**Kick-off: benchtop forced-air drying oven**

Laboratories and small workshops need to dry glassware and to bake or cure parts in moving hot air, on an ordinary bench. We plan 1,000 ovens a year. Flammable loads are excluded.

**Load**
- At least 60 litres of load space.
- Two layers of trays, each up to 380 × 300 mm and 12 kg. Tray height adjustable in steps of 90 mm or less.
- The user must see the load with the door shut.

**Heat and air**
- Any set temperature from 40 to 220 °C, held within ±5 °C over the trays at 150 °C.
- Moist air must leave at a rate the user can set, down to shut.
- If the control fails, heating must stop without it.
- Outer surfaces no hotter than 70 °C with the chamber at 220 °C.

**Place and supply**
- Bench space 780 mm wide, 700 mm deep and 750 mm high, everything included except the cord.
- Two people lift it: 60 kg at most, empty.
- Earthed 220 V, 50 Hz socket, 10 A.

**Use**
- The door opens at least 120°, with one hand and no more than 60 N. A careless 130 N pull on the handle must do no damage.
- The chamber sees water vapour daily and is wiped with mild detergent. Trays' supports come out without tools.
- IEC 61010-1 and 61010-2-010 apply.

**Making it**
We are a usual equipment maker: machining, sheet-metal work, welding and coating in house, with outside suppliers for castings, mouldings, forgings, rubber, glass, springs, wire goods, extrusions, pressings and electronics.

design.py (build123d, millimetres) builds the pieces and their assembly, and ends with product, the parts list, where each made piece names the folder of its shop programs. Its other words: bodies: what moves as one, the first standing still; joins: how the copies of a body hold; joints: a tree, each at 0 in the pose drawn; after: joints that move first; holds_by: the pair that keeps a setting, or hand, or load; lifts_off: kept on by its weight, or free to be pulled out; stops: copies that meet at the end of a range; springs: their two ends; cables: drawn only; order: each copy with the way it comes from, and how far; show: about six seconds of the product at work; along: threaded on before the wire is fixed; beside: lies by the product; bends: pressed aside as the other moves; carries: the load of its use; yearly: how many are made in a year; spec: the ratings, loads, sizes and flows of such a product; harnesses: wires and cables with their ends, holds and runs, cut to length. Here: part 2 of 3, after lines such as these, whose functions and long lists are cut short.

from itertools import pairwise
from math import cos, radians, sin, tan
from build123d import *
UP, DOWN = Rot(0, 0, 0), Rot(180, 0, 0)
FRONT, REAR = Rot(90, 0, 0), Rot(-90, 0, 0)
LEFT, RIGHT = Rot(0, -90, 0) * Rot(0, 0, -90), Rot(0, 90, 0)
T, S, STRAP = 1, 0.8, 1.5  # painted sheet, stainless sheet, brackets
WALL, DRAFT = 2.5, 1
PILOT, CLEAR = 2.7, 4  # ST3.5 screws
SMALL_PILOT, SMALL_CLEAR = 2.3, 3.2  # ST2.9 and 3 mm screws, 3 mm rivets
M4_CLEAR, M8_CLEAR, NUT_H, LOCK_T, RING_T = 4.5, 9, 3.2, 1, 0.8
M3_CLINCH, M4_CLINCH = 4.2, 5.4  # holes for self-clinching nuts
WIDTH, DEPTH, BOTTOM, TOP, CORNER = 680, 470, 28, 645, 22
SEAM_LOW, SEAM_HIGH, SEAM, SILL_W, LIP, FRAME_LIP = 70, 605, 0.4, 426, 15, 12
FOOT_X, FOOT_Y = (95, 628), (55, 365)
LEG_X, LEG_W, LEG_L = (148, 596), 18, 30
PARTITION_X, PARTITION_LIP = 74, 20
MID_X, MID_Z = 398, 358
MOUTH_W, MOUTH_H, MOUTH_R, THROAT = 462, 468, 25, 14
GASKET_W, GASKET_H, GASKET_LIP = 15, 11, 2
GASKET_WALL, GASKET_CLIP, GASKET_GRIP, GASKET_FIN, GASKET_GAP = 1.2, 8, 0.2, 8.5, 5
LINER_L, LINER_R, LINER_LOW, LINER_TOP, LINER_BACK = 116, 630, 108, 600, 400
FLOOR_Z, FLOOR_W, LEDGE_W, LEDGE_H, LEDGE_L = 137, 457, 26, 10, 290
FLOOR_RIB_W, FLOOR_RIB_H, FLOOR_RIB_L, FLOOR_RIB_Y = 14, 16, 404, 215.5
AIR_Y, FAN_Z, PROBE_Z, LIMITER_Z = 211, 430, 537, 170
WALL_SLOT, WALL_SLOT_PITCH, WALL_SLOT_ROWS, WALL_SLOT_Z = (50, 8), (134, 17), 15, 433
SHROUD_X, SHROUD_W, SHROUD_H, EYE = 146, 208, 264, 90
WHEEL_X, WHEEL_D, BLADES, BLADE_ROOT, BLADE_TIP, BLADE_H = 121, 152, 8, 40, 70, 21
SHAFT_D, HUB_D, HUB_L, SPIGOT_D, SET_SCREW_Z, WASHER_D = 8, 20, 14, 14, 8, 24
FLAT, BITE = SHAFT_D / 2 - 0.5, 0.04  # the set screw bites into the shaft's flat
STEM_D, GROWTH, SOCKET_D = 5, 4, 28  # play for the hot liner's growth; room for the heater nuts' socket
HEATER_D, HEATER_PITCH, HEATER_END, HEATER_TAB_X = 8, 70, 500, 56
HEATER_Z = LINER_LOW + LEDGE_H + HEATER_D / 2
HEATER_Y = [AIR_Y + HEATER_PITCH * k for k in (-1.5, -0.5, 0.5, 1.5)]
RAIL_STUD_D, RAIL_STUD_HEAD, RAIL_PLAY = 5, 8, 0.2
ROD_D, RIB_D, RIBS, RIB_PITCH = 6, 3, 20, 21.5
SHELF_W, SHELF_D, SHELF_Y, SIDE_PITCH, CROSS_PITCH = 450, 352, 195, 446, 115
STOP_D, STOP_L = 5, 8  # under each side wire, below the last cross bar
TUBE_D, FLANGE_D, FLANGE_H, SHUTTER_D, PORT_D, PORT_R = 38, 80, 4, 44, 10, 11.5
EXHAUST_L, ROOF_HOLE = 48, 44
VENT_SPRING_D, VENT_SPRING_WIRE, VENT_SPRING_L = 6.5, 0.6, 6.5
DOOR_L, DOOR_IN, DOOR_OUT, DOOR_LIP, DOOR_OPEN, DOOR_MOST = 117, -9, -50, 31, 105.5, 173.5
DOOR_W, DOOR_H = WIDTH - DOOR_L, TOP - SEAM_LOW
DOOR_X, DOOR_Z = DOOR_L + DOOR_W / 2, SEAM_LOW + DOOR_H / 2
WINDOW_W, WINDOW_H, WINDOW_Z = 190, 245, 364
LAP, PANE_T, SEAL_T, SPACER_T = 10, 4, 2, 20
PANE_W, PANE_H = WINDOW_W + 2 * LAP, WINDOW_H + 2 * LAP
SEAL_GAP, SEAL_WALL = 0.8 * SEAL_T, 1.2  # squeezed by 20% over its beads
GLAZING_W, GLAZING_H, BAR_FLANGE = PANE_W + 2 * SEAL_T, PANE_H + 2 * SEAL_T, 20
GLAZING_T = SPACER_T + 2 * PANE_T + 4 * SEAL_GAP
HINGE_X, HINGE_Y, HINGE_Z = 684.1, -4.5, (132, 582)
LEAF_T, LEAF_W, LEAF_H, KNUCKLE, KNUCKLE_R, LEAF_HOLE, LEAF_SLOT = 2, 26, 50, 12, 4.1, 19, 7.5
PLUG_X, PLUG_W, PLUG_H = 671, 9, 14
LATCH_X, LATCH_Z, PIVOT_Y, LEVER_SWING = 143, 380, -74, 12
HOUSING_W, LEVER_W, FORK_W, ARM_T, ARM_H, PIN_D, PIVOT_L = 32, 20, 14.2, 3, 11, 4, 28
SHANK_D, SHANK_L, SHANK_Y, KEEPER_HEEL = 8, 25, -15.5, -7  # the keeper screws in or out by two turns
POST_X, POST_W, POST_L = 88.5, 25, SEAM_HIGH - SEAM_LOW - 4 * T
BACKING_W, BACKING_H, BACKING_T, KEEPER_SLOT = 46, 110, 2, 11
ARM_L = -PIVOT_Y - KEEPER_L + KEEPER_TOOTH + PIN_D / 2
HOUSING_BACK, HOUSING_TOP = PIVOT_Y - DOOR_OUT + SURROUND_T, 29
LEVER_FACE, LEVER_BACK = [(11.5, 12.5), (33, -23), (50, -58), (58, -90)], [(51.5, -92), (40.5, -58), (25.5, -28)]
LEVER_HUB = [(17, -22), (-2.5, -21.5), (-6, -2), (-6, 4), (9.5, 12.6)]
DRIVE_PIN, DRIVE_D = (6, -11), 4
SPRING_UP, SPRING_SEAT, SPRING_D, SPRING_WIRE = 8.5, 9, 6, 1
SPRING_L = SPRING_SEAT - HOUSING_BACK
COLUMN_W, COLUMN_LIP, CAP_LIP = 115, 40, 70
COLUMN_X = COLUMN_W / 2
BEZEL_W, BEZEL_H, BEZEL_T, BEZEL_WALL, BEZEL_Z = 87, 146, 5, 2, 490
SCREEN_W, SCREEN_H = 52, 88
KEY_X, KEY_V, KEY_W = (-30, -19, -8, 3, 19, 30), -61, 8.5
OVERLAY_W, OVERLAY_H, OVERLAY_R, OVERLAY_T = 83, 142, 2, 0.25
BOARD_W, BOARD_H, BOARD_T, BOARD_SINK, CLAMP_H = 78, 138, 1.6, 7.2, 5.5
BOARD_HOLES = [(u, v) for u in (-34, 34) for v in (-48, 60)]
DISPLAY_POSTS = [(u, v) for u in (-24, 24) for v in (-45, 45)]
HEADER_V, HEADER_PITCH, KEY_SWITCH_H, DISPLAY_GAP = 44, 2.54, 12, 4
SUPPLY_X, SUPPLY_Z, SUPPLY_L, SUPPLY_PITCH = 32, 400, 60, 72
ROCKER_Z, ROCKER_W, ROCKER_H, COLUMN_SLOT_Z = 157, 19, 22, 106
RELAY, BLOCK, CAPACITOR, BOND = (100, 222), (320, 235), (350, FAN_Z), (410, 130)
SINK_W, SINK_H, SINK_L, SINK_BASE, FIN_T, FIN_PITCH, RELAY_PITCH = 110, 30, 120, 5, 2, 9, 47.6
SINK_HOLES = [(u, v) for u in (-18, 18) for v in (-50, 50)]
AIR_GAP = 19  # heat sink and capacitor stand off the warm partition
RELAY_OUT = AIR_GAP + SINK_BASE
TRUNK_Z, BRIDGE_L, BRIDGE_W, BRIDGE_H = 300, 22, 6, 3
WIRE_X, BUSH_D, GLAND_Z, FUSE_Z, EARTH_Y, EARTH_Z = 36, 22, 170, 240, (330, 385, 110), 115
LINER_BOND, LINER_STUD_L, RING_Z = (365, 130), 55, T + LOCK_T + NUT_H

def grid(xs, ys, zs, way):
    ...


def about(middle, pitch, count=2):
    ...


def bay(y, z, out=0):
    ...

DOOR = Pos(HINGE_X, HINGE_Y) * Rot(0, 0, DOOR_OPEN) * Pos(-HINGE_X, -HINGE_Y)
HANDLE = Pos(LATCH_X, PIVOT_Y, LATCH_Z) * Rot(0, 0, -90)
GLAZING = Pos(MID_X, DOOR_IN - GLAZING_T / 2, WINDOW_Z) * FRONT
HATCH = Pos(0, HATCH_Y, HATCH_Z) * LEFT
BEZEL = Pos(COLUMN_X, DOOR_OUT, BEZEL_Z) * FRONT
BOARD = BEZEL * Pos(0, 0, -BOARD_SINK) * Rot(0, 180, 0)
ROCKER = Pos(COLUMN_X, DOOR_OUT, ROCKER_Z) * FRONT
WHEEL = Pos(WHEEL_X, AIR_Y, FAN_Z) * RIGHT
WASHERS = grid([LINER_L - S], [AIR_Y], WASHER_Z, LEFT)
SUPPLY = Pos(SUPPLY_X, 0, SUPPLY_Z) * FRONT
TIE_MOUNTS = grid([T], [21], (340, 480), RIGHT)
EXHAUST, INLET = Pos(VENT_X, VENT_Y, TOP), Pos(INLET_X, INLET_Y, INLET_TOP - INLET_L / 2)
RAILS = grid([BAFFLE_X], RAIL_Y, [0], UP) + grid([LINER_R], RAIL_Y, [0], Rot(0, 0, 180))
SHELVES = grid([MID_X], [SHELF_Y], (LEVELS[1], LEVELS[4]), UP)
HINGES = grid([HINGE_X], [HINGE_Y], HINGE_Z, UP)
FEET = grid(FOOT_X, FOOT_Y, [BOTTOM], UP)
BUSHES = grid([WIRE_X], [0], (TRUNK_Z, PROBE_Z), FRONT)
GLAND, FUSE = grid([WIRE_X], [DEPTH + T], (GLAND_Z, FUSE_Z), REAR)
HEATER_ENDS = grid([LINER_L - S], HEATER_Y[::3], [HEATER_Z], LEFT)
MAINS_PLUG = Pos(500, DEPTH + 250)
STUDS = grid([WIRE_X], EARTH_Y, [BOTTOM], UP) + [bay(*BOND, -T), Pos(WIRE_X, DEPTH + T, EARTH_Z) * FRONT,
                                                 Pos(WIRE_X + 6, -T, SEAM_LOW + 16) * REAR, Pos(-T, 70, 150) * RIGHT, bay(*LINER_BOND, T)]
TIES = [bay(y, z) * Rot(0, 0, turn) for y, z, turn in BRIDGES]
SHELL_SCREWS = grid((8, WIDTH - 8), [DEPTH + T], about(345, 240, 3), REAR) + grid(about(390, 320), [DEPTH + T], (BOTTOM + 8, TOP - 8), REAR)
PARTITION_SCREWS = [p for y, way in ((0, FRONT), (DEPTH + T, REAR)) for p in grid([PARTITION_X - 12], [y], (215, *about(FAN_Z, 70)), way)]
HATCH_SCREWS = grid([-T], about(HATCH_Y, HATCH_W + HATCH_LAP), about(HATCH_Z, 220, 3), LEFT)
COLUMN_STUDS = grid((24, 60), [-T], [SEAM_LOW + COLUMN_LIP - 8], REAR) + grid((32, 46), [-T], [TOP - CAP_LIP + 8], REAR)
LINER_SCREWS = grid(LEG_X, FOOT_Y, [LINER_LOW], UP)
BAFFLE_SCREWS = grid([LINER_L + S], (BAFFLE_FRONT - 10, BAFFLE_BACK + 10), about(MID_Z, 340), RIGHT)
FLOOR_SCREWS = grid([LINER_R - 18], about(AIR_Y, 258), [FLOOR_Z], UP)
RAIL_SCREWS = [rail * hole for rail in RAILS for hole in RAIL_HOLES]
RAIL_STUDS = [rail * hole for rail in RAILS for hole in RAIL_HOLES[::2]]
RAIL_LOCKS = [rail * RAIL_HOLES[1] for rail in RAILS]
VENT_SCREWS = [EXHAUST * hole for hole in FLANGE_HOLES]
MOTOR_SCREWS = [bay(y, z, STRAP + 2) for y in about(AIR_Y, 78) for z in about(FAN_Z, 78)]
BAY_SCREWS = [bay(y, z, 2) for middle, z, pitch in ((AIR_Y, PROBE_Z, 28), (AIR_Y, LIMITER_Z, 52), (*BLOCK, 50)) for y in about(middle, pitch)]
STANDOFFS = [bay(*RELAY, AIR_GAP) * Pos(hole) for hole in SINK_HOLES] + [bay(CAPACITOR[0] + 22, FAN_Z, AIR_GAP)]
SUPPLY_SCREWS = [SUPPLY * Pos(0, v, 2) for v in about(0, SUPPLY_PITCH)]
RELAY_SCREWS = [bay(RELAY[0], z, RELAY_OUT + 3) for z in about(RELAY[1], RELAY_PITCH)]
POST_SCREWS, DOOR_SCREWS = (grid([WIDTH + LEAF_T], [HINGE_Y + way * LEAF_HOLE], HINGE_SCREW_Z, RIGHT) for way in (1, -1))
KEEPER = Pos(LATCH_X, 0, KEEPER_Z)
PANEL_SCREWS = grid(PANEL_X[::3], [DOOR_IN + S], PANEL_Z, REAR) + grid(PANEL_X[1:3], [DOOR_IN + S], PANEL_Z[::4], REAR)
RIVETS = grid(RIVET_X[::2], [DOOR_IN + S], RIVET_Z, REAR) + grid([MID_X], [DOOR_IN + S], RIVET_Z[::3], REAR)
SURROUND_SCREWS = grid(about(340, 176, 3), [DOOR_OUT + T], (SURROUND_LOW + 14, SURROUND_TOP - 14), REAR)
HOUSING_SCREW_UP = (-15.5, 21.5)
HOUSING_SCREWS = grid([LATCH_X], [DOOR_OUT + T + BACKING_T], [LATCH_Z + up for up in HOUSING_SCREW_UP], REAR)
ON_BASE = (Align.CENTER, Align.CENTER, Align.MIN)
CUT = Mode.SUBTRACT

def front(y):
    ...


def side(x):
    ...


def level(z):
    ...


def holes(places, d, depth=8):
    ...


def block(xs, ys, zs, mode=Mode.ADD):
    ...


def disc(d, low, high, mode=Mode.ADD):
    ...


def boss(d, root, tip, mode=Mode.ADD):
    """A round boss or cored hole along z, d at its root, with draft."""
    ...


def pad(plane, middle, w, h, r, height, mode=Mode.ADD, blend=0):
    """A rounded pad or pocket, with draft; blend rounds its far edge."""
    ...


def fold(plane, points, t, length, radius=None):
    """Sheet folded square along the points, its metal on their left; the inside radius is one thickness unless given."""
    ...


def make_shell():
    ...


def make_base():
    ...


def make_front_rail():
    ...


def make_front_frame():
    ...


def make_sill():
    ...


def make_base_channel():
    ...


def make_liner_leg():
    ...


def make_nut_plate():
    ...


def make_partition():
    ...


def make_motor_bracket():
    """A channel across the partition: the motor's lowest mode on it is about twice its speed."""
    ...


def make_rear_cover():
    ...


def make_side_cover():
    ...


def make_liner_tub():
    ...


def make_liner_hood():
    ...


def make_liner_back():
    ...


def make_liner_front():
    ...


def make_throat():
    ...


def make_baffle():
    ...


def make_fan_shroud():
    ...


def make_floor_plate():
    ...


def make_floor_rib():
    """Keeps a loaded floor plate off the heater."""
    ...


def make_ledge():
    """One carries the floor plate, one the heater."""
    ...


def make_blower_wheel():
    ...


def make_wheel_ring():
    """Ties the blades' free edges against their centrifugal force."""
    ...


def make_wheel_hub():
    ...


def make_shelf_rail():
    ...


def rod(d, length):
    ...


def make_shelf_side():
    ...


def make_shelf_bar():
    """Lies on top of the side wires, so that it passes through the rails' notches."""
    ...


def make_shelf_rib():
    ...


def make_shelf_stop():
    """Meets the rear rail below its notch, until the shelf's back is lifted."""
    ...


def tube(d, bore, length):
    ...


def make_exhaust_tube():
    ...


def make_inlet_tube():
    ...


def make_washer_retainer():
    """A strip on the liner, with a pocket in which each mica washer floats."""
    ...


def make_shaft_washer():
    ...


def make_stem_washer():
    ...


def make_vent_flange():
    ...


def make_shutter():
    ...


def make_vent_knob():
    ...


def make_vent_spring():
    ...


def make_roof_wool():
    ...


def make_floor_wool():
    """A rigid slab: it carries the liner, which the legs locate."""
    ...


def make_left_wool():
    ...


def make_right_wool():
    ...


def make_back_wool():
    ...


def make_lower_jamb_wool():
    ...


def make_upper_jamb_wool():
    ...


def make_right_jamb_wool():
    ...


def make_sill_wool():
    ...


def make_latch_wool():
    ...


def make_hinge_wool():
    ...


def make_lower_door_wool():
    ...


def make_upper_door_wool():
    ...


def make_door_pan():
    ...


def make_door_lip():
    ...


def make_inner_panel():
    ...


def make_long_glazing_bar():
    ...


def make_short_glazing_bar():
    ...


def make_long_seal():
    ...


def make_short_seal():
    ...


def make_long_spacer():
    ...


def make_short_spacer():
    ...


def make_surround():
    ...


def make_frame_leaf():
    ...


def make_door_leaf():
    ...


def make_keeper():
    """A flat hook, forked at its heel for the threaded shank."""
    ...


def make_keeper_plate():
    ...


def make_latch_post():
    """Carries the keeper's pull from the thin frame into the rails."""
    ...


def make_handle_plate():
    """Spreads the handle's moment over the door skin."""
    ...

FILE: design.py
def tapered(outline, width, back, top=50):
    """An outline in XZ, as wide as given at x = back and narrowing outward; top is the crown of its round end."""
    with BuildPart() as body:
        extrude(outline, amount=width, both=True)
        with BuildSketch(side(back)), Locations((0, top - 100)):
            SlotOverall(200, width, rotation=90)
        extrude(amount=80, taper=DRAFT, mode=Mode.INTERSECT)
    return body.part


def housing_body():
    with BuildSketch(Plane.XZ) as outline:
        with BuildLine():
            Polyline((14, -7), (9, 9), (3, 30), (HOUSING_BACK, 30), (HOUSING_BACK, -20), (0, -19.7))
            RadiusArc((0, -19.7), (14, -7), -18)
        make_face()
    return tapered(outline.sketch, HOUSING_W, HOUSING_BACK, HOUSING_TOP)


def housing_throat():
    """The gap in which the lever's heel swings; it is drafted outward."""
    with BuildPart() as gap:
        with BuildSketch(side(-4.6)), Locations((0, -17)):
            Rectangle(LEVER_W + 1.1, 12.4)
        extrude(amount=25, taper=-DRAFT)
    return gap.part


def housing_moulding():
    with BuildSketch(Plane.XZ) as room:
        Polygon((HOUSING_BACK, -11.3), (20, -10.7), (20, 15.3), (4.7, 15.6), (1.2, 27), (HOUSING_BACK, 27), align=None)
    with BuildPart() as housing:
        add(housing_body())
        add([tapered(room.sketch, LEVER_W + 1.4, HOUSING_BACK, HOUSING_TOP - WALL), housing_throat()], mode=CUT)
        low, high = grid([HOUSING_BACK], [0], HOUSING_SCREW_UP, RIGHT)
        with Locations(high):
            boss(7, 20, 0)
        pad(side(3), (0, 25), 6, 5, 0.5, HOUSING_BACK - 3)
        add(housing_body(), mode=Mode.INTERSECT)
        for place, deep in ((low, 11), (high, 17)):
            with Locations(place):
                boss(PILOT + 0.1, 0, deep, CUT)
        for u in about(0, 17):
            pad(side(HOUSING_BACK), (u, HOUSING_SCREW_UP[0]), 9, 4.5, 1, 8.5, CUT)
        for up, high in ((10, 11), (-7.5, 6)):  # the cheeks are cored above and below the pivot
            pad(side(HOUSING_BACK), (0, up), HOUSING_W - 7, high, 1, 18, CUT)
    return housing.part


def make_handle_housing():
    with BuildPart() as housing:
        add(housing_moulding())
        holes([Pos(0, PIVOT_L / 2) * FRONT], PIN_D, PIVOT_L)  # blind, from the hinge side
    return housing.part


def lever_outline():
    with BuildSketch(Plane.XZ) as outline:
        with BuildLine():
            Spline(LEVER_FACE)
            Line(LEVER_FACE[-1], LEVER_BACK[0])
            Spline(LEVER_BACK)
            RadiusArc(LEVER_BACK[-1], LEVER_HUB[0], -10)
            Polyline(*LEVER_HUB, LEVER_FACE[0])
        make_face()
    return outline.sketch


def lever_hollow():
    with BuildSketch(Plane.XZ) as outline:
        with BuildLine():
            inner = Spline([(u - WALL, v) for u, v in LEVER_FACE])
            Polyline(inner @ 1, (56, -96), (-6, -96), (-6, 14), (8, 14), inner @ 0)
        make_face()
    with BuildPart() as hollow:
        add(tapered(outline.sketch, LEVER_W - 2 * WALL, -6))
        pad(side(60), (0, -53), 3.2, 90, 1, -40, CUT)  # leaves a rib down the grip
    return hollow.part


def lever_moulding():
    with BuildPart() as lever:
        add(tapered(lever_outline(), LEVER_W, -6))
        add(lever_hollow(), mode=CUT)
        with Locations(Pos(0, 0, SPRING_UP) * RIGHT):
            boss(SPRING_D + 0.4, SPRING_SEAT + 4.2, SPRING_SEAT)
            boss(SPRING_D - 2.4, SPRING_SEAT, SPRING_SEAT - 3)
        extrude(lever_outline(), amount=LEVER_W, both=True, mode=Mode.INTERSECT)
    return lever.part


def make_lever():
    with BuildPart() as lever:
        add(lever_moulding())
        holes([FRONT], PIN_D + 0.2, LEVER_W)
        holes([Pos(DRIVE_PIN[0], 0, DRIVE_PIN[1]) * FRONT], DRIVE_D, LEVER_W)
    return lever.part


def make_latch_arm():
    with BuildPart() as arm:
        with BuildSketch():
            for end in ((-ARM_L, 0), DRIVE_PIN):
                SlotCenterPoint(Vector(end) / 2, end, ARM_H)
        extrude(amount=ARM_T / 2, both=True)
        holes([(0, 0)], PIN_D + 0.2)
        holes([(-ARM_L, 0)], PIN_D + 0.1)
        holes([DRIVE_PIN], DRIVE_D)
    return arm.part


def make_latch_pin():
    return rod(PIN_D, FORK_W)


def make_latch_spring():
    return tube(SPRING_D, SPRING_D - 2 * SPRING_WIRE, SPRING_L)


# Control column

def make_column():
    with BuildPart() as column:
        low = SEAM_LOW + 2 * T
        fold(level(low), [(0, 0), (0, DOOR_OUT), (COLUMN_W, DOOR_OUT), (COLUMN_W, 0)], T, TOP - low)
        block((0, CORNER + 2 * T), (DOOR_OUT, 0), (TOP - CORNER, TOP), CUT)
        with BuildSketch(front(DOOR_OUT + T)), Locations((CORNER + 2 * T, TOP - CORNER)):
            Circle(CORNER)
        extrude(amount=T)
        fold(side(2 * T), [(DOOR_OUT, low + 5), (DOOR_OUT, SEAM_LOW), (0, SEAM_LOW), (0, SEAM_LOW + COLUMN_LIP)], T, COLUMN_W - 4 * T)
        with BuildSketch(front(DOOR_OUT + T)):
            with Locations((COLUMN_X, BEZEL_Z)):
                RectangleRounded(BOARD_W + 1, BOARD_H + 1, 1)
            with Locations((COLUMN_X, ROCKER_Z)):
                Rectangle(ROCKER_W + 0.3, ROCKER_H + 0.3)  # rocker cut-out 19 x 22
            with Locations((COLUMN_X, COLUMN_SLOT_Z)):
                SlotOverall(66, 4)
        extrude(amount=T, mode=CUT)
        holes([STUDS[5], *COLUMN_STUDS], 4)
    return column.part


def make_column_cap():
    with BuildPart() as cap:
        fold(front(0), [(COLUMN_W - T, TOP), (0, TOP), (0, TOP - CORNER - T)], T, -DOOR_OUT - T, CORNER - T)
        split(bisect_by=level(TOP - CORNER))
        block((CORNER + 2, COLUMN_W), (-3 * T, 0), (TOP - T, TOP), CUT)
        block((COLUMN_W - 2 * T, COLUMN_W), (DOOR_OUT, DOOR_OUT + 2 * T), (TOP - T, TOP), CUT)
        fold(side(CORNER + 4), [(0, TOP - CAP_LIP), (0, TOP), (-4 * T, TOP)], T, COLUMN_W - T - CORNER - 4)
        holes(COLUMN_STUDS, 4)
    return cap.part


def make_bezel():
    with BuildPart() as bezel:
        under = BEZEL_T - BEZEL_WALL
        pad(Plane.XY, (0, 0), BEZEL_W, BEZEL_H, 4, BEZEL_T, blend=1.5)
        pad(Plane.XY, (0, 0), BEZEL_W - 2 * BEZEL_WALL, BEZEL_H - 2 * BEZEL_WALL, 2, under, CUT, 0.6)
        pad(Plane.XY, (0, 0), SCREEN_W, SCREEN_H, 1, BEZEL_T, CUT)
        for u in KEY_X:
            pad(Plane.XY, (u, KEY_V), KEY_W, KEY_W, 1.5, BEZEL_T, CUT)
        with Locations(BOARD_HOLES):
            boss(6.2, under, -BOARD_SINK)
            boss(SMALL_PILOT, -BOARD_SINK, under + 0.4, CUT)
    return bezel.part


def make_overlay():
    """Self-adhesive film that shuts the fascia: a window over the screen, a membrane over the six key switches."""
    with BuildPart() as film:
        with BuildSketch():
            RectangleRounded(OVERLAY_W, OVERLAY_H, OVERLAY_R)
        extrude(amount=OVERLAY_T)
    return film.part


def make_bezel_clamp():
    """A strap clamp: its heel stands on the board, and its screw draws its toe against the column."""
    with BuildPart() as clamp:
        fold(front(5), [(9.5, T - BOARD_SINK - BOARD_T), (9.5, CLAMP_H), (-5.5, CLAMP_H), (-5.5, 0)], T, 10)
        Hole(SMALL_CLEAR / 2)
    return clamp.part


def make_control_board():
    with BuildPart() as board:
        Box(BOARD_W, BOARD_H, BOARD_T, align=ON_BASE)
        holes(BOARD_HOLES + DISPLAY_POSTS, SMALL_CLEAR)
        holes([(u, HEADER_V) for u in about(0, HEADER_PITCH, 4)], 1)
    return board.part


def make_heat_sink():
    """The relay sits between upright fins that face the lower louvres; about 3 K/W."""
    with BuildPart() as sink:
        with BuildSketch(Plane.XZ) as section:
            with Locations((0, SINK_BASE / 2)):
                Rectangle(SINK_W, SINK_BASE)
            with Locations([(u, SINK_H / 2) for u in about(0, SINK_W - FIN_T - 3 * FIN_PITCH)]), GridLocations(FIN_PITCH, 0, 4, 1):
                Rectangle(FIN_T, SINK_H)
            fillet(section.vertices(), 0.5)
        extrude(amount=SINK_L / 2, both=True)
        holes([(0, v) for v in about(0, RELAY_PITCH)], 4)  # standard relay base, two M4 at 47.6
        holes(SINK_HOLES, M4_CLEAR)
    return sink.part


# Bought parts

def make_screw(d, length, head, high):
    with BuildPart() as screw:
        disc(head, 0, high)
        fillet(screw.edges().sort_by(Axis.Z)[-1], high * 0.55)
        disc(d, -length, 0)
        with Locations((0, 0, high)), PolarLocations(0, 2, angular_range=180):
            Box(head / 2, d / 5, high, mode=CUT)
    return screw.part


def make_nut(d, flats, high):
    with BuildPart() as nut:
        with BuildSketch():
            RegularPolygon(flats / 2, 6, major_radius=False)
            Circle(d / 2, mode=CUT)
        extrude(amount=high)
    return nut.part


def stepped(*steps, bore=0):
    """A round part from rows of diameter, low and high."""
    with BuildPart() as part:
        for step in steps:
            disc(*step)
        if bore:
            Hole(bore / 2)
    return part.part


def make_rail_stud():
    """A slotted shoulder screw; its shoulder is longer than the rail is thick, so that the rail lifts off by hand."""
    with BuildPart() as stud:
        seat = T + RAIL_PLAY
        disc(3, -4, 0)
        disc(RAIL_STUD_D, 0, seat)
        disc(RAIL_STUD_HEAD, seat, seat + 2)
        block(about(0, RAIL_STUD_HEAD + 1), about(0, 1), (seat + 1, seat + 3), CUT)
    return stud.part


def make_rivet(d, grip):
    with BuildPart() as rivet:
        rim, high = 0.875 * d, 0.6 * d
        with BuildSketch(Plane.XZ):
            with BuildLine():
                SagittaArc((0, high), (rim, 0), d / 6)
                Polyline((rim, 0), (d / 2, 0), (d / 2, -grip), (rim, -grip))
                SagittaArc((rim, -grip), (0, -grip - high), d / 6)
                Line((0, -grip - high), (0, high))
            make_face()
        revolve()
    return rivet.part


def make_cord_gland():
    with BuildPart() as gland:
        add(stepped((16, -8, 0), (15.2, 0, 25), (21.2, 5.5, 22), bore=9.6))
        add([make_nut(12, 19, 3.5), stepped((12, 12, 22), bore=6.3)])
    return gland.part


def make_foot():
    with BuildPart() as foot:
        with Locations((0, 0, -BOTTOM)):
            Cone(15, 20, BOTTOM, align=ON_BASE)
        fillet(foot.edges().sort_by(Axis.Z)[0], 3)
        disc(8, 0, 11)
    return foot.part


def make_blanking_plug():
    with BuildPart() as plug:
        for grow, low, high in ((3, 0, 1.5), (0, -T, 0), (1, -3, -T)):
            with BuildSketch(level(low)):
                SlotOverall(PLUG_H + grow, PLUG_W + grow, rotation=90)
            extrude(amount=high - low)
        fillet(plug.edges().group_by(Axis.Z)[-1], 1)
    return plug.part


def make_gasket():
    """Extruded bulb seal. It clips on the throat's edge and moves with the hot liner; its fin springs out behind the frame."""
    with BuildSketch() as section:
        with Locations((GASKET_W / 2 - GASKET_LIP, 0)):
            SlotOverall(2 * GASKET_H, GASKET_W, rotation=90)
        split(bisect_by=Plane.ZX)
        hollow = offset(section.sketch, -GASKET_WALL, mode=Mode.PRIVATE)
        inner, outer, end = GASKET_GRIP - S, -GASKET_GRIP, -GASKET_CLIP
        Polygon((-GASKET_LIP, 0), (-GASKET_LIP, end), (inner, end), (inner, 0), align=None)
        Polygon((outer, 0), (outer, end), (GASKET_WALL, end), (GASKET_FIN, -2 * T), (GASKET_FIN, -T), (GASKET_FIN - 0.5, -T),
                (GASKET_WALL, end + 1.5), (GASKET_WALL, 0), align=None)
    skin = offset(hollow, GASKET_WALL + 0.2) - offset(hollow, GASKET_WALL - 0.3)
    with BuildPart() as gasket:
        with BuildSketch(mode=Mode.PRIVATE) as loop:
            RectangleRounded(MOUTH_W, MOUTH_H, MOUTH_R)
        joint = Plane.XZ.shift_origin((MOUTH_W / 2, 0, 0))
        sweep(joint * section.sketch, loop.sketch.wire())
        sweep(joint * hollow, loop.sketch.wire(), mode=CUT)
        extrude(joint * skin, 0.3, both=True, mode=CUT)  # the seam of its bonded butt joint
    return gasket.part


def make_tie_mount():
    with BuildPart() as mount:
        Box(19, 19, T, align=ON_BASE)
        Box(12, BRIDGE_W, BRIDGE_H + T, align=ON_BASE)
        block(about(0, 5), about(0, BRIDGE_W), (T, BRIDGE_H), CUT)
    return mount.part


def make_pane():
    with BuildPart() as pane:
        Box(PANE_W, PANE_H, PANE_T)
    return pane.part


def make_heater():
    with BuildPart() as heater:
        a, b, c, d = HEATER_Y
        cold, near = HEATER_TAB_X + 8, LINER_L + 20
        with BuildLine(level(HEATER_Z)):
            FilletPolyline((cold, a), (HEATER_END, a), (HEATER_END, b), (near, b), (near, c), (HEATER_END, c), (HEATER_END, d), (cold, d), radius=30)
        with BuildSketch(side(cold)), Locations((a, HEATER_Z)):
            Circle(HEATER_D / 2)
        sweep()
        with Locations(HEATER_ENDS):
            disc(18, -S - 3, -S)
            disc(12, -S, 11)
        for y in (a, d):
            block((HEATER_TAB_X, cold), about(y, 6.3), about(HEATER_Z, 0.8))
    return heater.part


def unit(base, body, screws, clear=CLEAR):
    """A bought unit: a box on a plate with screw holes."""
    with BuildPart() as part:
        Box(*base, align=ON_BASE)
        Box(*body, align=ON_BASE)
        holes(screws, clear)
    return part.part


def make_motor():
    with BuildPart() as motor:
        Box(92, 92, 2, align=ON_BASE)
        disc(80, 2, 58)
        fillet(motor.edges().sort_by(Axis.Z)[-1], 6)
        disc(SHAFT_D, 0, 50, CUT)
        holes([(p.position.Y - AIR_Y, p.position.Z - FAN_Z) for p in MOTOR_SCREWS], M4_CLEAR)
    return motor.part


def stem(d, length):
    """Its pointed end finds the bore of a floating washer."""
    with BuildPart() as part:
        disc(d, -length, 0)
        chamfer(part.edges().sort_by(Axis.Z)[0], GROWTH / 2)
    return part.part


def make_motor_shaft():
    with BuildPart() as shaft:
        root, tip = PARTITION_X - STRAP - WHEEL_X - 50, HUB_L + GROWTH / 2
        with Locations(Pos(0, 0, root) * DOWN):
            add(stem(SHAFT_D - 0.03, tip - root))
        block((FLAT, SHAFT_D), about(0, SHAFT_D), (-T, tip), CUT)
    return shaft.part


def make_probe():
    with BuildPart() as probe:
        add(unit((38, 14, 2), (10, 10, 16), [(-14, 0), (14, 0)]))
        add(stem(STEM_D, 125))
    return probe.part


def make_limiter():
    with BuildPart() as limiter:
        add(unit((62, 30, 2), (38, 34, 28), [(-26, 0), (26, 0)]))
        add(stem(STEM_D, 85))
        disc(6, 28, PARTITION_X + 3)  # the insulated reset button stands out through the side cover
    return limiter.part


def make_display():
    with BuildPart() as display:
        high = BOARD_SINK + BEZEL_T - BEZEL_WALL
        block(about(0, SCREEN_W + 7), about(0, SCREEN_H + 10), (DISPLAY_GAP, high))
        block(about(0, SCREEN_W - 1), about(0, SCREEN_H - 1), (high, high + 1.5))
        block(about(0, 4 * HEADER_PITCH), about(HEADER_V, HEADER_PITCH), (0, DISPLAY_GAP))
        with Locations(DISPLAY_POSTS):
            disc(5.5, 0, DISPLAY_GAP)
            Hole(1.5, DISPLAY_GAP + 1)
        with Locations([(u, HEADER_V) for u in about(0, HEADER_PITCH, 4)]):
            disc(0.8, -3, 0)
    return display.part


def make_switch_body():
    with BuildPart() as body:
        block(about(0, ROCKER_W + 3), about(0, ROCKER_H + 4), (0, 2))
        block(about(0, ROCKER_W), about(0, ROCKER_H), (-15, 0))
        block(about(0, 8), about(0, ROCKER_H + 1.3), (-3, -T))
        block(about(0, 15), about(0, 19), (-5, 2), CUT)
    return body.part


def make_rocker():
    with BuildPart() as rocker:
        with BuildSketch(Plane.YZ):
            Polygon((-8, -2), (8, -2), (8.5, 6), (0, 3.5), (-8.5, 3), align=None)
        extrude(amount=7.4, both=True)
    return rocker.part


def make_mains_plug():
    with BuildPart() as plug:
        Box(36, 34, 30, align=ON_BASE)
        fillet(plug.edges(), 5)
        for y, z in ((-7, 10), (7, 10), (0, 22)):
            block((18, 36), about(y, 1.5), about(z, 6.3))
    return plug.part


if __name__ == "__main__":
    screw, small_screw = make_screw(3.5, 9.5, 6.6, 2.9), make_screw(2.9, 6.5, 5.5, 2.4)
    board_screw, long_screw = make_screw(2.9, 13, 5.5, 2.4), make_screw(3.5, 22, 6.6, 2.9)
    m4x8, lock_washer, m4_nut, m12_nut = make_screw(4, 8, 8, 3.1), tube(8, 4.3, LOCK_T), make_nut(4, 7, NUT_H), make_nut(12, 18, 6)
    m4x10, m3x5, clinch_stud = make_screw(4, 10, 8, 3.1), make_screw(3, 5, 5.6, 2.4), stepped((4, 0, 12))
    rail_nut, liner_nut = stepped((6.3, 0, 1.5), (M3_CLINCH, -0.75, 0), bore=3), stepped((7.9, 0, 2), (M4_CLINCH, -0.75, 0), bore=4)
    channel, leg, nut_plate, ledge, rail = make_base_channel(), make_liner_leg(), make_nut_plate(), make_ledge(), make_shelf_rail()
    shelf_side, shelf_bar, shelf_rib = make_shelf_side(), make_shelf_bar(), make_shelf_rib()
    shelf_stop, rail_stud, thumb_screw = make_shelf_stop(), make_rail_stud(), stepped((3, -5, 0), (12, 0, 7))
    long_seal, short_seal, rivet = make_long_seal(), make_short_seal(), make_rivet(3, 2 * S)
    glazing, handle = DOOR * GLAZING, DOOR * HANDLE
    panes = [glazing * Pos(0, 0, z) for z in about(0, SPACER_T + 2 * SEAL_GAP + PANE_T)]
    bars = [glazing * Pos(0, 0, -GLAZING_T / 2) * Rot(0, 0, turn) for turn in (0, 180)]
    assembly = Compound(children=[
        Location() * make_base(),  # Base-1
        Location() * make_shell(),  # Shell-1
        Pos(WIDTH / 2, 0, SEAM_LOW) * Rot(0, 180, 0) * make_front_rail(),  # Front rail-1
        Pos(WIDTH / 2, 0, SEAM_HIGH) * make_front_rail(),  # Front rail-2
        Location() * make_front_frame(),  # Front frame-1
        Location() * make_sill(),  # Sill-1
        *[Pos(0, y, BOTTOM + T) * channel for y in FOOT_Y],  # Base channel
        *[p * leg for p in grid(LEG_X, FOOT_Y, [BOTTOM + T + STRAP], UP)],  # Liner leg
        *[p * Pos(0, 0, T + STRAP) * make_nut(8, 14, 6.5) for p in FEET],  # Weld nut
        *[p * make_foot() for p in FEET],  # Foot
        *[p * nut_plate for p in grid([WIDTH - T], [HINGE_Y + LEAF_HOLE], HINGE_Z, LEFT)],  # Nut plate
        *[DOOR * p * nut_plate for p in grid([WIDTH - T], [HINGE_Y - LEAF_HOLE], HINGE_Z, LEFT)],  # Nut plate
        KEEPER * Pos(0, T) * REAR * make_keeper_plate(),  # Keeper plate-1
        KEEPER * make_keeper(),  # Keeper-1
        Pos(POST_X, T + POST_W / 2, (SEAM_LOW + SEAM_HIGH) / 2) * RIGHT * make_latch_post(),  # Latch post-1
        KEEPER * Pos(0, SHANK_Y) * FRONT * stepped((SHANK_D, -SHANK_L, 0)),  # Keeper shank-1
        KEEPER * FRONT * make_nut(SHANK_D, 13, 4),  # Keeper nut-1
        *[p * make_blanking_plug() for p in grid([PLUG_X], [0], HINGE_Z, FRONT)],  # Blanking plug
        *[p * stepped((BUSH_D + 4, 0, 2), (BUSH_D, -T, 0), (BUSH_D + 1.5, -3, -T), bore=17) for p in BUSHES],  # Grommet
        Location() * make_partition(),  # Partition-1
        Location() * make_motor_bracket(),  # Motor bracket-1
        *[p * screw for p in PARTITION_SCREWS[:3]],  # Partition screw
        Location() * make_rear_cover(),  # Rear cover-1
        *[p * screw for p in SHELL_SCREWS + PARTITION_SCREWS[3:]],  # Rear screw
        HATCH * make_side_cover(),  # Side cover-1
        *[p * screw for p in HATCH_SCREWS],  # Side screw
        Location() * make_liner_tub(),  # Liner tub-1
        Location() * make_liner_hood(),  # Liner hood-1
        Location() * make_liner_back(),  # Liner back-1
        Location() * make_liner_front(),  # Liner front-1
        Pos(MID_X, 0, MID_Z) * FRONT * make_throat(),  # Throat-1
        Pos(MID_X, 0, MID_Z) * FRONT * make_gasket(),  # Gasket-1
        *[p * screw for p in LINER_SCREWS],  # Liner screw
        Pos(LINER_R, AIR_Y, FLOOR_Z - S) * Rot(0, 180, 0) * ledge,  # Ledge-1
        Pos(HEATER_END - 60, AIR_Y, LINER_LOW) * ledge,  # Ledge-2
        Location() * make_baffle(),  # Baffle-1
        Pos(SHROUD_X, AIR_Y, WALL_SLOT_Z) * LEFT * make_fan_shroud(),  # Fan shroud-1
        *[p * lock_washer for p in BAFFLE_SCREWS],  # Baffle washer
        *[p * Pos(0, 0, LOCK_T) * m4x8 for p in BAFFLE_SCREWS],  # Baffle screw
        Location() * make_floor_plate(),  # Floor plate-1
        Pos(MID_X, FLOOR_RIB_Y, FLOOR_Z - S) * make_floor_rib(),  # Floor rib-1
        *[p * m4x8 for p in FLOOR_SCREWS],  # Floor screw
        *[p * Pos(0, 0, -2 * S) * DOWN * liner_nut for p in BAFFLE_SCREWS + FLOOR_SCREWS],  # Liner nut
        *[p * rail for p in RAILS],  # Shelf rail
        *[p * rail_stud for p in RAIL_STUDS],  # Rail stud
        *[p * Pos(0, 0, T) * thumb_screw for p in RAIL_LOCKS],  # Thumb screw
        *[p * Pos(0, 0, -S) * DOWN * rail_nut for p in RAIL_SCREWS],  # Rail nut
        *[s * p * shelf_side for s in SHELVES for p in grid(about(0, SIDE_PITCH), [0], [ROD_D / 2], UP)],  # Shelf side
        *[s * p * shelf_bar for s in SHELVES for p in grid([0], about(0, CROSS_PITCH, 4), [1.5 * ROD_D], LEFT)],  # Shelf bar
        *[s * p * shelf_rib for s in SHELVES for p in grid(about(0, RIB_PITCH, RIBS), [0], [2 * ROD_D + RIB_D / 2], FRONT)],  # Shelf rib
        *[s * p * shelf_stop for s in SHELVES for p in grid(about(0, SIDE_PITCH - 4), [1.5 * CROSS_PITCH], [-STOP_D / 2], LEFT)],  # Shelf stop
        Location() * make_roof_wool(),  # Roof wool-1
        Location() * make_floor_wool(),  # Floor wool-1
        Location() * make_left_wool(),  # Left wool-1
        Location() * make_right_wool(),  # Right wool-1
        Location() * make_back_wool(),  # Back wool-1
        Location() * make_lower_jamb_wool(),  # Lower jamb wool-1
        Location() * make_upper_jamb_wool(),  # Upper jamb wool-1
        Location() * make_right_jamb_wool(),  # Right jamb wool-1
        Location() * make_sill_wool(),  # Sill wool-1
        EXHAUST * make_vent_flange(),  # Vent flange-1
        EXHAUST * stepped((ROOF_HOLE + 4, 0, 1.5), (ROOF_HOLE, -T, 0), (ROOF_HOLE + 1.5, -3, -T), bore=TUBE_D - 1),  # Roof grommet-1
        EXHAUST * Pos(0, 0, T - EXHAUST_L) * make_exhaust_tube(),  # Exhaust tube-1
        INLET * RIGHT * make_inlet_tube(),  # Inlet tube-1
        *[p * small_screw for p in VENT_SCREWS],  # Vent screw
        EXHAUST * Pos(0, 0, FLANGE_H) * make_shutter(),  # Shutter-1
        EXHAUST * Pos(0, 0, FLANGE_H + STRAP) * make_vent_knob(),  # Vent knob-1
        EXHAUST * Pos(0, 0, FLANGE_H - S) * DOWN * make_vent_spring(),  # Vent spring-1
        EXHAUST * Pos(0, 0, FLANGE_H - S - VENT_SPRING_L) * DOWN * make_nut(4, 7, 4.2),  # Lock nut-1
        Location() * make_heater(),  # Heater-1
        *[p * m12_nut for p in HEATER_ENDS],  # Heater nut
        bay(AIR_Y, FAN_Z, STRAP) * make_motor(),  # Motor-1
        WHEEL * make_motor_shaft(),  # Motor shaft-1
        *[p * lock_washer for p in MOTOR_SCREWS],  # Motor washer
        *[p * Pos(0, 0, LOCK_T) * m4x10 for p in MOTOR_SCREWS],  # Motor screw
        *[p * Pos(0, 0, -2 - STRAP - T) * DOWN * stepped((7.9, 0, 2), (M4_CLINCH, -0.9, 0), bore=4) for p in MOTOR_SCREWS],  # Clinch nut
        Pos(LINER_L - S, AIR_Y) * LEFT * make_washer_retainer(),  # Washer retainer-1
        WASHERS[0] * make_shaft_washer(),  # Shaft washer-1
        *[p * make_stem_washer() for p in WASHERS[1:]],  # Stem washer
        WHEEL * make_blower_wheel(),  # Blower wheel-1
        WHEEL * Pos(0, 0, BLADE_H) * make_wheel_ring(),  # Wheel ring-1
        WHEEL * make_wheel_hub(),  # Wheel hub-1
        WHEEL * Pos(FLAT - BITE + 10, 0, SET_SCREW_Z) * RIGHT * stepped((4, -10, 0)),  # Set screw-1
        WHEEL * Pos(HUB_D / 2, 0, SET_SCREW_Z) * RIGHT * make_nut(4, 7, 2),  # Jam nut-1
        bay(AIR_Y, PROBE_Z) * make_probe(),  # Probe-1
        bay(AIR_Y, LIMITER_Z) * make_limiter(),  # Limiter-1
        *[p * Pos(0, 0, -AIR_GAP - T) * tube(7.1, 4, AIR_GAP + T) for p in STANDOFFS],  # Standoff
        *[p * Pos(0, 0, grip) * m4x10 for p, grip in zip(STANDOFFS, [SINK_BASE] * 4 + [2])],  # Standoff screw
        bay(*RELAY, AIR_GAP) * make_heat_sink(),  # Heat sink-1
        bay(*RELAY, RELAY_OUT) * unit((45, 58, 3), (45, 38, 23), [(0, v) for v in about(0, RELAY_PITCH)], M4_CLEAR),  # Relay-1
        *[p * m4x8 for p in RELAY_SCREWS],  # Relay screw
        bay(*BLOCK) * unit((60, 22, 2), (38, 22, 16), [(-25, 0), (25, 0)]),  # Terminal block-1
        bay(*CAPACITOR, AIR_GAP) * unit((54, 12, 2), (32, 24, 20), [(-22, 0)]),  # Capacitor-1
        *[p * screw for p in BAY_SCREWS],  # Bay screw
        SUPPLY * unit((30, 82, 2), (30, SUPPLY_L, 24), [(0, v) for v in about(0, SUPPLY_PITCH)]),  # Power supply-1
        *[p * screw for p in SUPPLY_SCREWS],  # Supply screw
        *[p * make_tie_mount() for p in TIE_MOUNTS],  # Tie mount
        *[p * clinch_stud for p in STUDS[:7]],  # Earth stud
        Pos(LINER_L - S - LINER_STUD_L, *LINER_BOND) * LEFT * stepped((4, -LINER_STUD_L, 0)),  # Liner stud-1
        *[p * Pos(0, 0, T) * lock_washer for p in STUDS[:7]],  # Earth washer
        *[p * Pos(0, 0, T + LOCK_T) * m4_nut for p in STUDS],  # Earth nut
        *[p * Pos(0, 0, RING_Z + RING_T) * lock_washer for p in STUDS],  # Terminal washer
        *[p * Pos(0, 0, RING_Z + RING_T + LOCK_T) * m4_nut for p in STUDS],  # Terminal nut
        GLAND * make_cord_gland(),  # Cord gland-1
        GLAND * Pos(0, 0, -T) * DOWN * make_nut(16, 22, 5),  # Gland nut-1
        FUSE * stepped((16, 0, 3), (12, 3, 10), (12, -10, 0), (10, -30, -10)),  # Fuse holder-1
        FUSE * Pos(0, 0, -T) * DOWN * make_nut(12, 15, 4),  # Fuse nut-1
        MAINS_PLUG * make_mains_plug(),  # Mains plug-1
        Location() * make_column(),  # Column-1
        Location() * make_column_cap(),  # Column cap-1
        *[p * clinch_stud for p in COLUMN_STUDS],  # Column stud
        *[p * Pos(0, 0, 2 * T) * lock_washer for p in COLUMN_STUDS],  # Column washer
        *[p * Pos(0, 0, 2 * T + LOCK_T) * m4_nut for p in COLUMN_STUDS],  # Column nut
        BEZEL * make_bezel(),  # Bezel-1
        BEZEL * Pos(0, 0, -BOARD_SINK) * make_display(),  # Display-1
        BEZEL * Pos(0, 0, BEZEL_T) * make_overlay(),  # Overlay-1
        *[BOARD * Pos(u, v, BOARD_T) * m3x5 for u, v in DISPLAY_POSTS],  # Display screw
        BOARD * make_control_board(),  # Control board-1
        *[BOARD * Pos(u, v, BOARD_T) * Rot(0, 0, 180 * (u < 0)) * make_bezel_clamp() for u, v in BOARD_HOLES],  # Bezel clamp
        *[BOARD * Pos(u, v, BOARD_T + CLAMP_H) * board_screw for u, v in BOARD_HOLES],  # Board screw
        ROCKER * make_switch_body(),  # Switch body-1
        ROCKER * make_rocker(),  # Rocker-1
        *[p * make_frame_leaf() for p in HINGES],  # Frame leaf
        *[p * Pos(0, 0, LEAF_H / 2) * make_rivet(PIN_D, LEAF_H) for p in HINGES],  # Hinge pin
        *[p * m4x8 for p in POST_SCREWS],  # Post screw
        *[DOOR * p * DOWN * make_door_leaf() for p in HINGES],  # Door leaf
        *[DOOR * p * m4x8 for p in DOOR_SCREWS],  # Door screw
        DOOR * make_door_pan(),  # Door pan-1
        *[DOOR * Pos(DOOR_X, DOOR_IN, DOOR_Z) * Rot(0, turn, 0) * Pos(0, 0, DOOR_H / 2 - T) * make_door_lip() for turn in (0, 180)],  # Door lip
        DOOR * make_inner_panel(),  # Inner panel-1
        *[DOOR * p * small_screw for p in PANEL_SCREWS],  # Panel screw
        *[p * make_long_glazing_bar() for p in bars],  # Long glazing bar
        *[p * make_short_glazing_bar() for p in bars],  # Short glazing bar
        *[DOOR * p * rivet for p in RIVETS],  # Rivet
        *[p * make_pane() for p in panes],  # Pane
        *[p * Rot(0, 0, turn) * Pos(0, PANE_W / 2) * long_seal for p in panes for turn in (90, 270)],  # Long seal
        *[p * Rot(0, 0, turn) * Pos(0, PANE_H / 2) * short_seal for p in panes for turn in (0, 180)],  # Short seal
        *[glazing * Pos(u, 0) * Rot(0, 0, 90) * make_long_spacer() for u in about(0, GLAZING_W - 0.2 - LAP)],  # Long spacer
        *[glazing * Pos(0, v) * make_short_spacer() for v in about(0, GLAZING_H - 0.2 - LAP)],  # Short spacer
        DOOR * make_latch_wool(),  # Latch wool-1
        DOOR * make_hinge_wool(),  # Hinge wool-1
        DOOR * make_lower_door_wool(),  # Lower door wool-1
        DOOR * make_upper_door_wool(),  # Upper door wool-1
        DOOR * Pos(MID_X, DOOR_OUT, WINDOW_Z) * FRONT * make_surround(),  # Surround-1
        *[DOOR * p * make_screw(3, 8, 5.7, 2.5) for p in SURROUND_SCREWS],  # Surround screw
        DOOR * Pos(LATCH_X, DOOR_OUT + T + BACKING_T, LATCH_Z) * FRONT * make_handle_plate(),  # Handle plate-1
        handle * make_handle_housing(),  # Handle housing-1
        *[DOOR * p * long_screw for p in HOUSING_SCREWS],  # Housing screw
        handle * Pos(0, 1) * FRONT * rod(PIN_D, PIVOT_L + 2),  # Pivot pin-1
        handle * Pos(HOUSING_BACK, 0, SPRING_UP) * RIGHT * make_latch_spring(),  # Latch spring-1
        handle * make_lever(),  # Lever-1
        *[handle * Pos(0, y) * FRONT * make_latch_arm() for y in about(0, FORK_W - ARM_T)],  # Latch arm
        handle * Pos(-ARM_L, 0) * FRONT * make_latch_pin(),  # Latch pin-1
        handle * Pos(DRIVE_PIN[0], 0, DRIVE_PIN[1]) * FRONT * rod(DRIVE_D, 20),  # Drive pin-1
    ])


def copies(name, count, first=1):
    return [f"{name}-{k}" for k in range(first, first + count)]


def made(material, finish, *names, **more):
    return {name: {"folder": name.lower().replace(" ", "_"), "material": material, "finish": finish, **more} for name in names}


def bought(kind, *names, **more):
    return {name: {"bought": kind, **more} for name in names}


def thread(male, d, pitch, start, end):
    return {"male": male, "d": d, "pitch": pitch, "from": start, "to": end}


def point(place, x=0, y=0, z=0):
    return list((place * Pos(x, y, z)).position)


def put(names, way=None, travel=30):
    step = {"put": [names] if isinstance(names, str) else names}
    return step | {"from": way, "travel": travel} if way else step


def led(names, *path):
    return put(names) | {"path": path}


def group(name, *steps):
    return {"group": name, "steps": steps}

def joined(how, first, *others):
    return [[other, first, how] for other in others]


def nutted(name, studs, *path):
    return [led([f"{name} {kind}-{k}" for k in studs], *path) for kind in ("washer", "nut")]


def shelf(k):
    """The side wires, bars, ribs and stops of one shelf."""
    return (copies("Shelf side", 2, 2 * k + 1), copies("Shelf bar", 4, 4 * k + 1), copies("Shelf rib", RIBS, RIBS * k + 1),
            copies("Shelf stop", 2, 2 * k + 1))


def end(copy, by, at, out, row=(0, 1, 0), **more):
    return {"on": copy, "by": by, "at": at, "out": out, "row": row, **more}


def ring(k, out):
    return end([*copies("Earth stud", 7), "Liner stud-1"][k], "ring M4", point(STUDS[k], z=RING_Z), out, Plane(STUDS[k]).z_dir)


def tie(k, bundle):
    return {"tie": "Partition-1", "at": point(TIES[k], z=BRIDGE_H + bundle / 2), "along": Plane(TIES[k]).x_dir}


PX, MX, PY, MY, PZ, MZ = [1, 0, 0], [-1, 0, 0], [0, 1, 0], [0, -1, 0], [0, 0, 1], [0, 0, -1]
OUT, BACK, ASIDE = [0, -DEPTH, 0], [0, DEPTH, 0], [-100, 0, 0]
HINGEWARD = Vector(cos(radians(DOOR_OPEN)), sin(radians(DOOR_OPEN)))
INSIDE = HINGEWARD.rotate(Axis.Z, 90)
A2 = {"material": "stainless steel 304", "finish": "stainless steel"}
HARD = {"material": "stainless steel A286", "finish": "stainless steel"}
BLACK = {"material": "PA6 V0", "finish": "black plastic"}
RUBBER = {"material": "rubber EPDM", "finish": "black rubber"}
SILICONE = {"material": "silicone", "finish": "#5c5c58 rubber"}
MOTOR = "long-shaft capacitor fan motor 220 V 40 W 2800 rpm, class H, thermally protected"
AMPS, LIVE, NEUTRAL, EARTH = 7, "1 mm2 silicone brown", "1 mm2 silicone blue", "1.5 mm2 silicone green-yellow"
SWITCH = "lit two-pole rocker switch 250 V 10 A"

product = {
    "name": "Benchtop forced-air drying oven",
    "yearly": 1000,
    "pieces": {
        **made("steel DC01", "white paint", "Base", "Shell", "Front rail", "Front frame", "Sill", "Base channel",
               "Rear cover", "Side cover", "Column", "Column cap", "Door pan", "Door lip"),
        **made("mild steel S235", "white paint", "Nut plate", "Keeper plate", "Latch post", "Handle plate"),
        **made("galvanised steel DX51D", "zinc steel", "Partition", "Motor bracket", "Bezel clamp"),
        **made("stainless steel 304", "stainless steel", "Liner leg", "Liner tub", "Liner hood", "Liner back", "Liner front", "Throat", "Ledge", "Baffle",
               "Fan shroud", "Floor plate", "Shelf rail", "Shelf side", "Shelf bar", "Shelf rib", "Shelf stop", "Vent flange", "Exhaust tube", "Inlet tube",
               "Floor rib", "Shutter", "Vent knob", "Blower wheel", "Wheel ring", "Wheel hub", "Frame leaf", "Door leaf", "Inner panel",
               "Long glazing bar", "Short glazing bar", "Long spacer", "Short spacer", "Latch arm", "Latch pin", "Washer retainer", "Vent spring"),
        **made("case-hardening steel 16MnCr5", "zinc steel", "Keeper"),
        **made("ceramic fibre board", "#c9b97f felt", "Floor wool"),
        **made("rock wool", "#c9b97f felt", "Roof wool", "Left wool", "Right wool", "Back wool",
               "Lower jamb wool", "Upper jamb wool", "Right jamb wool", "Sill wool", "Latch wool", "Hinge wool", "Lower door wool", "Upper door wool"),
        **made("polyester film", "clear", "Overlay"),
        **made("silicone", "#5c5c58 rubber", "Long seal", "Short seal"),  # solid, of a heat-stabilised grade for 280 C
        **made("PA6-GF30", "#17706e plastic", "Handle housing", "Lever"),
        **made("PA6-GF30", "black plastic", "Surround"),
        **made("ABS V0", "#26292b plastic", "Bezel"),
        **made("spring steel", "steel", "Latch spring"),
        **made("mica sheet", "grey", "Shaft washer", "Stem washer"),
        **made("aluminium 6063-T6", "aluminium", "Heat sink"),
        **made("FR4", "green", "Control board"),
        **bought("TAPPING 3.5x9.5", "Partition screw", "Rear screw", "Side screw", "Supply screw", "Bay screw"),
        **bought("TAPPING 3.5x9.5", "Liner screw", **A2),
        **bought("TAPPING 2.9x6.5", "Vent screw", "Panel screw", **A2),
        **bought("TAPPING 3x8", "Surround screw"),
        **bought("TAPPING 2.9x13", "Board screw"),
        **bought("TAPPING 3.5x22", "Housing screw"),
        **bought("ISO7045 M3x5", "Display screw", **A2),
        **bought("slotted shoulder screw M3 x 4, shoulder 5 x 1.2", "Rail stud", **A2, threads=[thread(True, 3, 0.5, [0, 0, 0], [0, 0, -4])]),
        **bought("knurled thumb screw M3 x 5, head 12 x 7", "Thumb screw", **A2, threads=[thread(True, 3, 0.5, [0, 0, 0], [0, 0, -5])]),
        **bought("ISO7045 M4x8", "Relay screw", "Post screw", "Door screw"),
        **bought("ISO7045 M4x8", "Floor screw", "Baffle screw", **A2),
        **bought("ISO7045 M4x10", "Motor screw", "Standoff screw"),
        **bought("serrated lock washer M4, DIN 6798", "Baffle washer", "Column washer", "Motor washer", "Earth washer", "Terminal washer", **A2),
        **bought("RIVET 3x1.6", "Rivet", **A2),
        **bought("ISO4026 M4x10", "Set screw", **A2),
        **bought("ISO4035 M4", "Jam nut", **A2),
        **bought("RIVET 4x50", "Hinge pin"),  # a headed pin whose tail is spun over, so that its shank does not swell
        **bought("CLINCH M4", "Clinch nut"),
        **bought("STUD M4x12", "Earth stud", "Column stud"),
        **bought("STANDOFF M4x20", "Standoff", **A2),
        **bought("ROD M8x25", "Keeper shank", material="mild steel S235"),
        **bought("ROD M4x55", "Liner stud", **A2),
        **bought("ISO4032 M4", "Earth nut", "Terminal nut", "Column nut"),
        **bought("ISO4035 M8", "Keeper nut"),
        **bought("ISO4035 M12", "Heater nut", **A2),
        **bought("GLAND M16", "Cord gland"),
        **bought("all-metal lock nut M4, DIN 980", "Lock nut", **A2, threads=[thread(False, 4, 0.7, [0, 0, 0], [0, 0, 4.2])]),
        **bought("weld nut M8, DIN 929", "Weld nut", material="mild steel S235", threads=[thread(False, 8, 1.25, [0, 0, 0], [0, 0, 6.5])]),
        **bought("self-clinching nut M3 for 0.8 stainless sheet, hardened", "Rail nut", **HARD, threads=[thread(False, 3, 0.5, [0, 0, -0.75], [0, 0, 1.5])]),
        **bought("self-clinching nut M4 for 0.8 stainless sheet, hardened", "Liner nut", **HARD, threads=[thread(False, 4, 0.7, [0, 0, -0.75], [0, 0, 2])]),
        **bought("gland lock nut M16 x 1.5", "Gland nut", **BLACK, threads=[thread(False, 16, 1.5, [0, 0, 0], [0, 0, 5])]),
        **bought("panel nut M12 x 1", "Fuse nut", **BLACK, threads=[thread(False, 12, 1, [0, 0, 0], [0, 0, 4])]),
        **bought("panel fuse holder with fuse 5 x 20, 250 V 10 A", "Fuse holder", **BLACK, threads=[thread(True, 12, 1, [0, 0, 0], [0, 0, -10])]),
        **bought("hinge pin 4 x 30, knurled at one end", "Pivot pin", **A2),
        **bought("coiled spring pin 4 x 20, ISO 8750", "Drive pin", material="spring steel"),
        **bought("rubber foot 40 x 28 with steel stud M8", "Foot", finish="black rubber", grams=45, threads=[thread(True, 8, 1.25, [0, 0, 0], [0, 0, 11])]),
        **bought("oval blanking plug 9 x 14", "Blanking plug", **RUBBER),
        **bought("grommet 22 x 17", "Grommet", **RUBBER),
        **bought("silicone grommet 44 x 37, 250 C", "Roof grommet", **SILICONE),
        **bought("extruded silicone oven door seal 15 x 11 with edge clip, 280 C, 1.85 m", "Gasket", **SILICONE),
        **bought("self-adhesive cable tie mount 19 x 19", "Tie mount", **BLACK),
        **bought("tempered glass 210 x 265 x 4", "Pane", material="glass", finish="clear"),
        **bought("tubular heater 220 V 1500 W, 8 mm sheath", "Heater", **A2, grams=450,
                 threads=[thread(True, 12, 1.75, point(p), point(p, z=11)) for p in HEATER_ENDS]),
        **bought(MOTOR, "Motor", finish="grey paint", grams=1200),
        **bought(MOTOR, "Motor shaft", **A2),
        **bought("motor run capacitor 2 uF 450 V, 85 C", "Capacitor", finish="black plastic", grams=25),
        **bought("Pt100 probe 5 x 125, three wires, 400 C", "Probe", **A2, grams=30),
        **bought("stem thermostat, thermal cut-out 280 C with manual reset, 250 V 16 A", "Limiter", **A2, grams=80),
        **bought("solid-state relay 250 V 25 A, input 3 to 32 V", "Relay", finish="black plastic", grams=100),
        **bought("terminal block, 3 poles, 450 V 24 A", "Terminal block", material="porcelain", finish="white", grams=40),
        **bought("earthed mains plug 250 V 10 A", "Mains plug", finish="black plastic", grams=45),
        **bought("enclosed power supply 220 V to 5 V 7 W, class II, fused", "Power supply", **BLACK, grams=60),
        **bought("4 inch colour LCD module, serial, 5 V 1 W", "Display", finish="#2b2021 plastic", grams=60,
                 threads=[thread(False, 3, 0.5, [u, v, 0], [u, v, DISPLAY_GAP + 1]) for u, v in DISPLAY_POSTS]),
        **bought(SWITCH, "Switch body", **BLACK),
        **bought(SWITCH, "Rocker", finish="#d01a14 plastic"),
    },
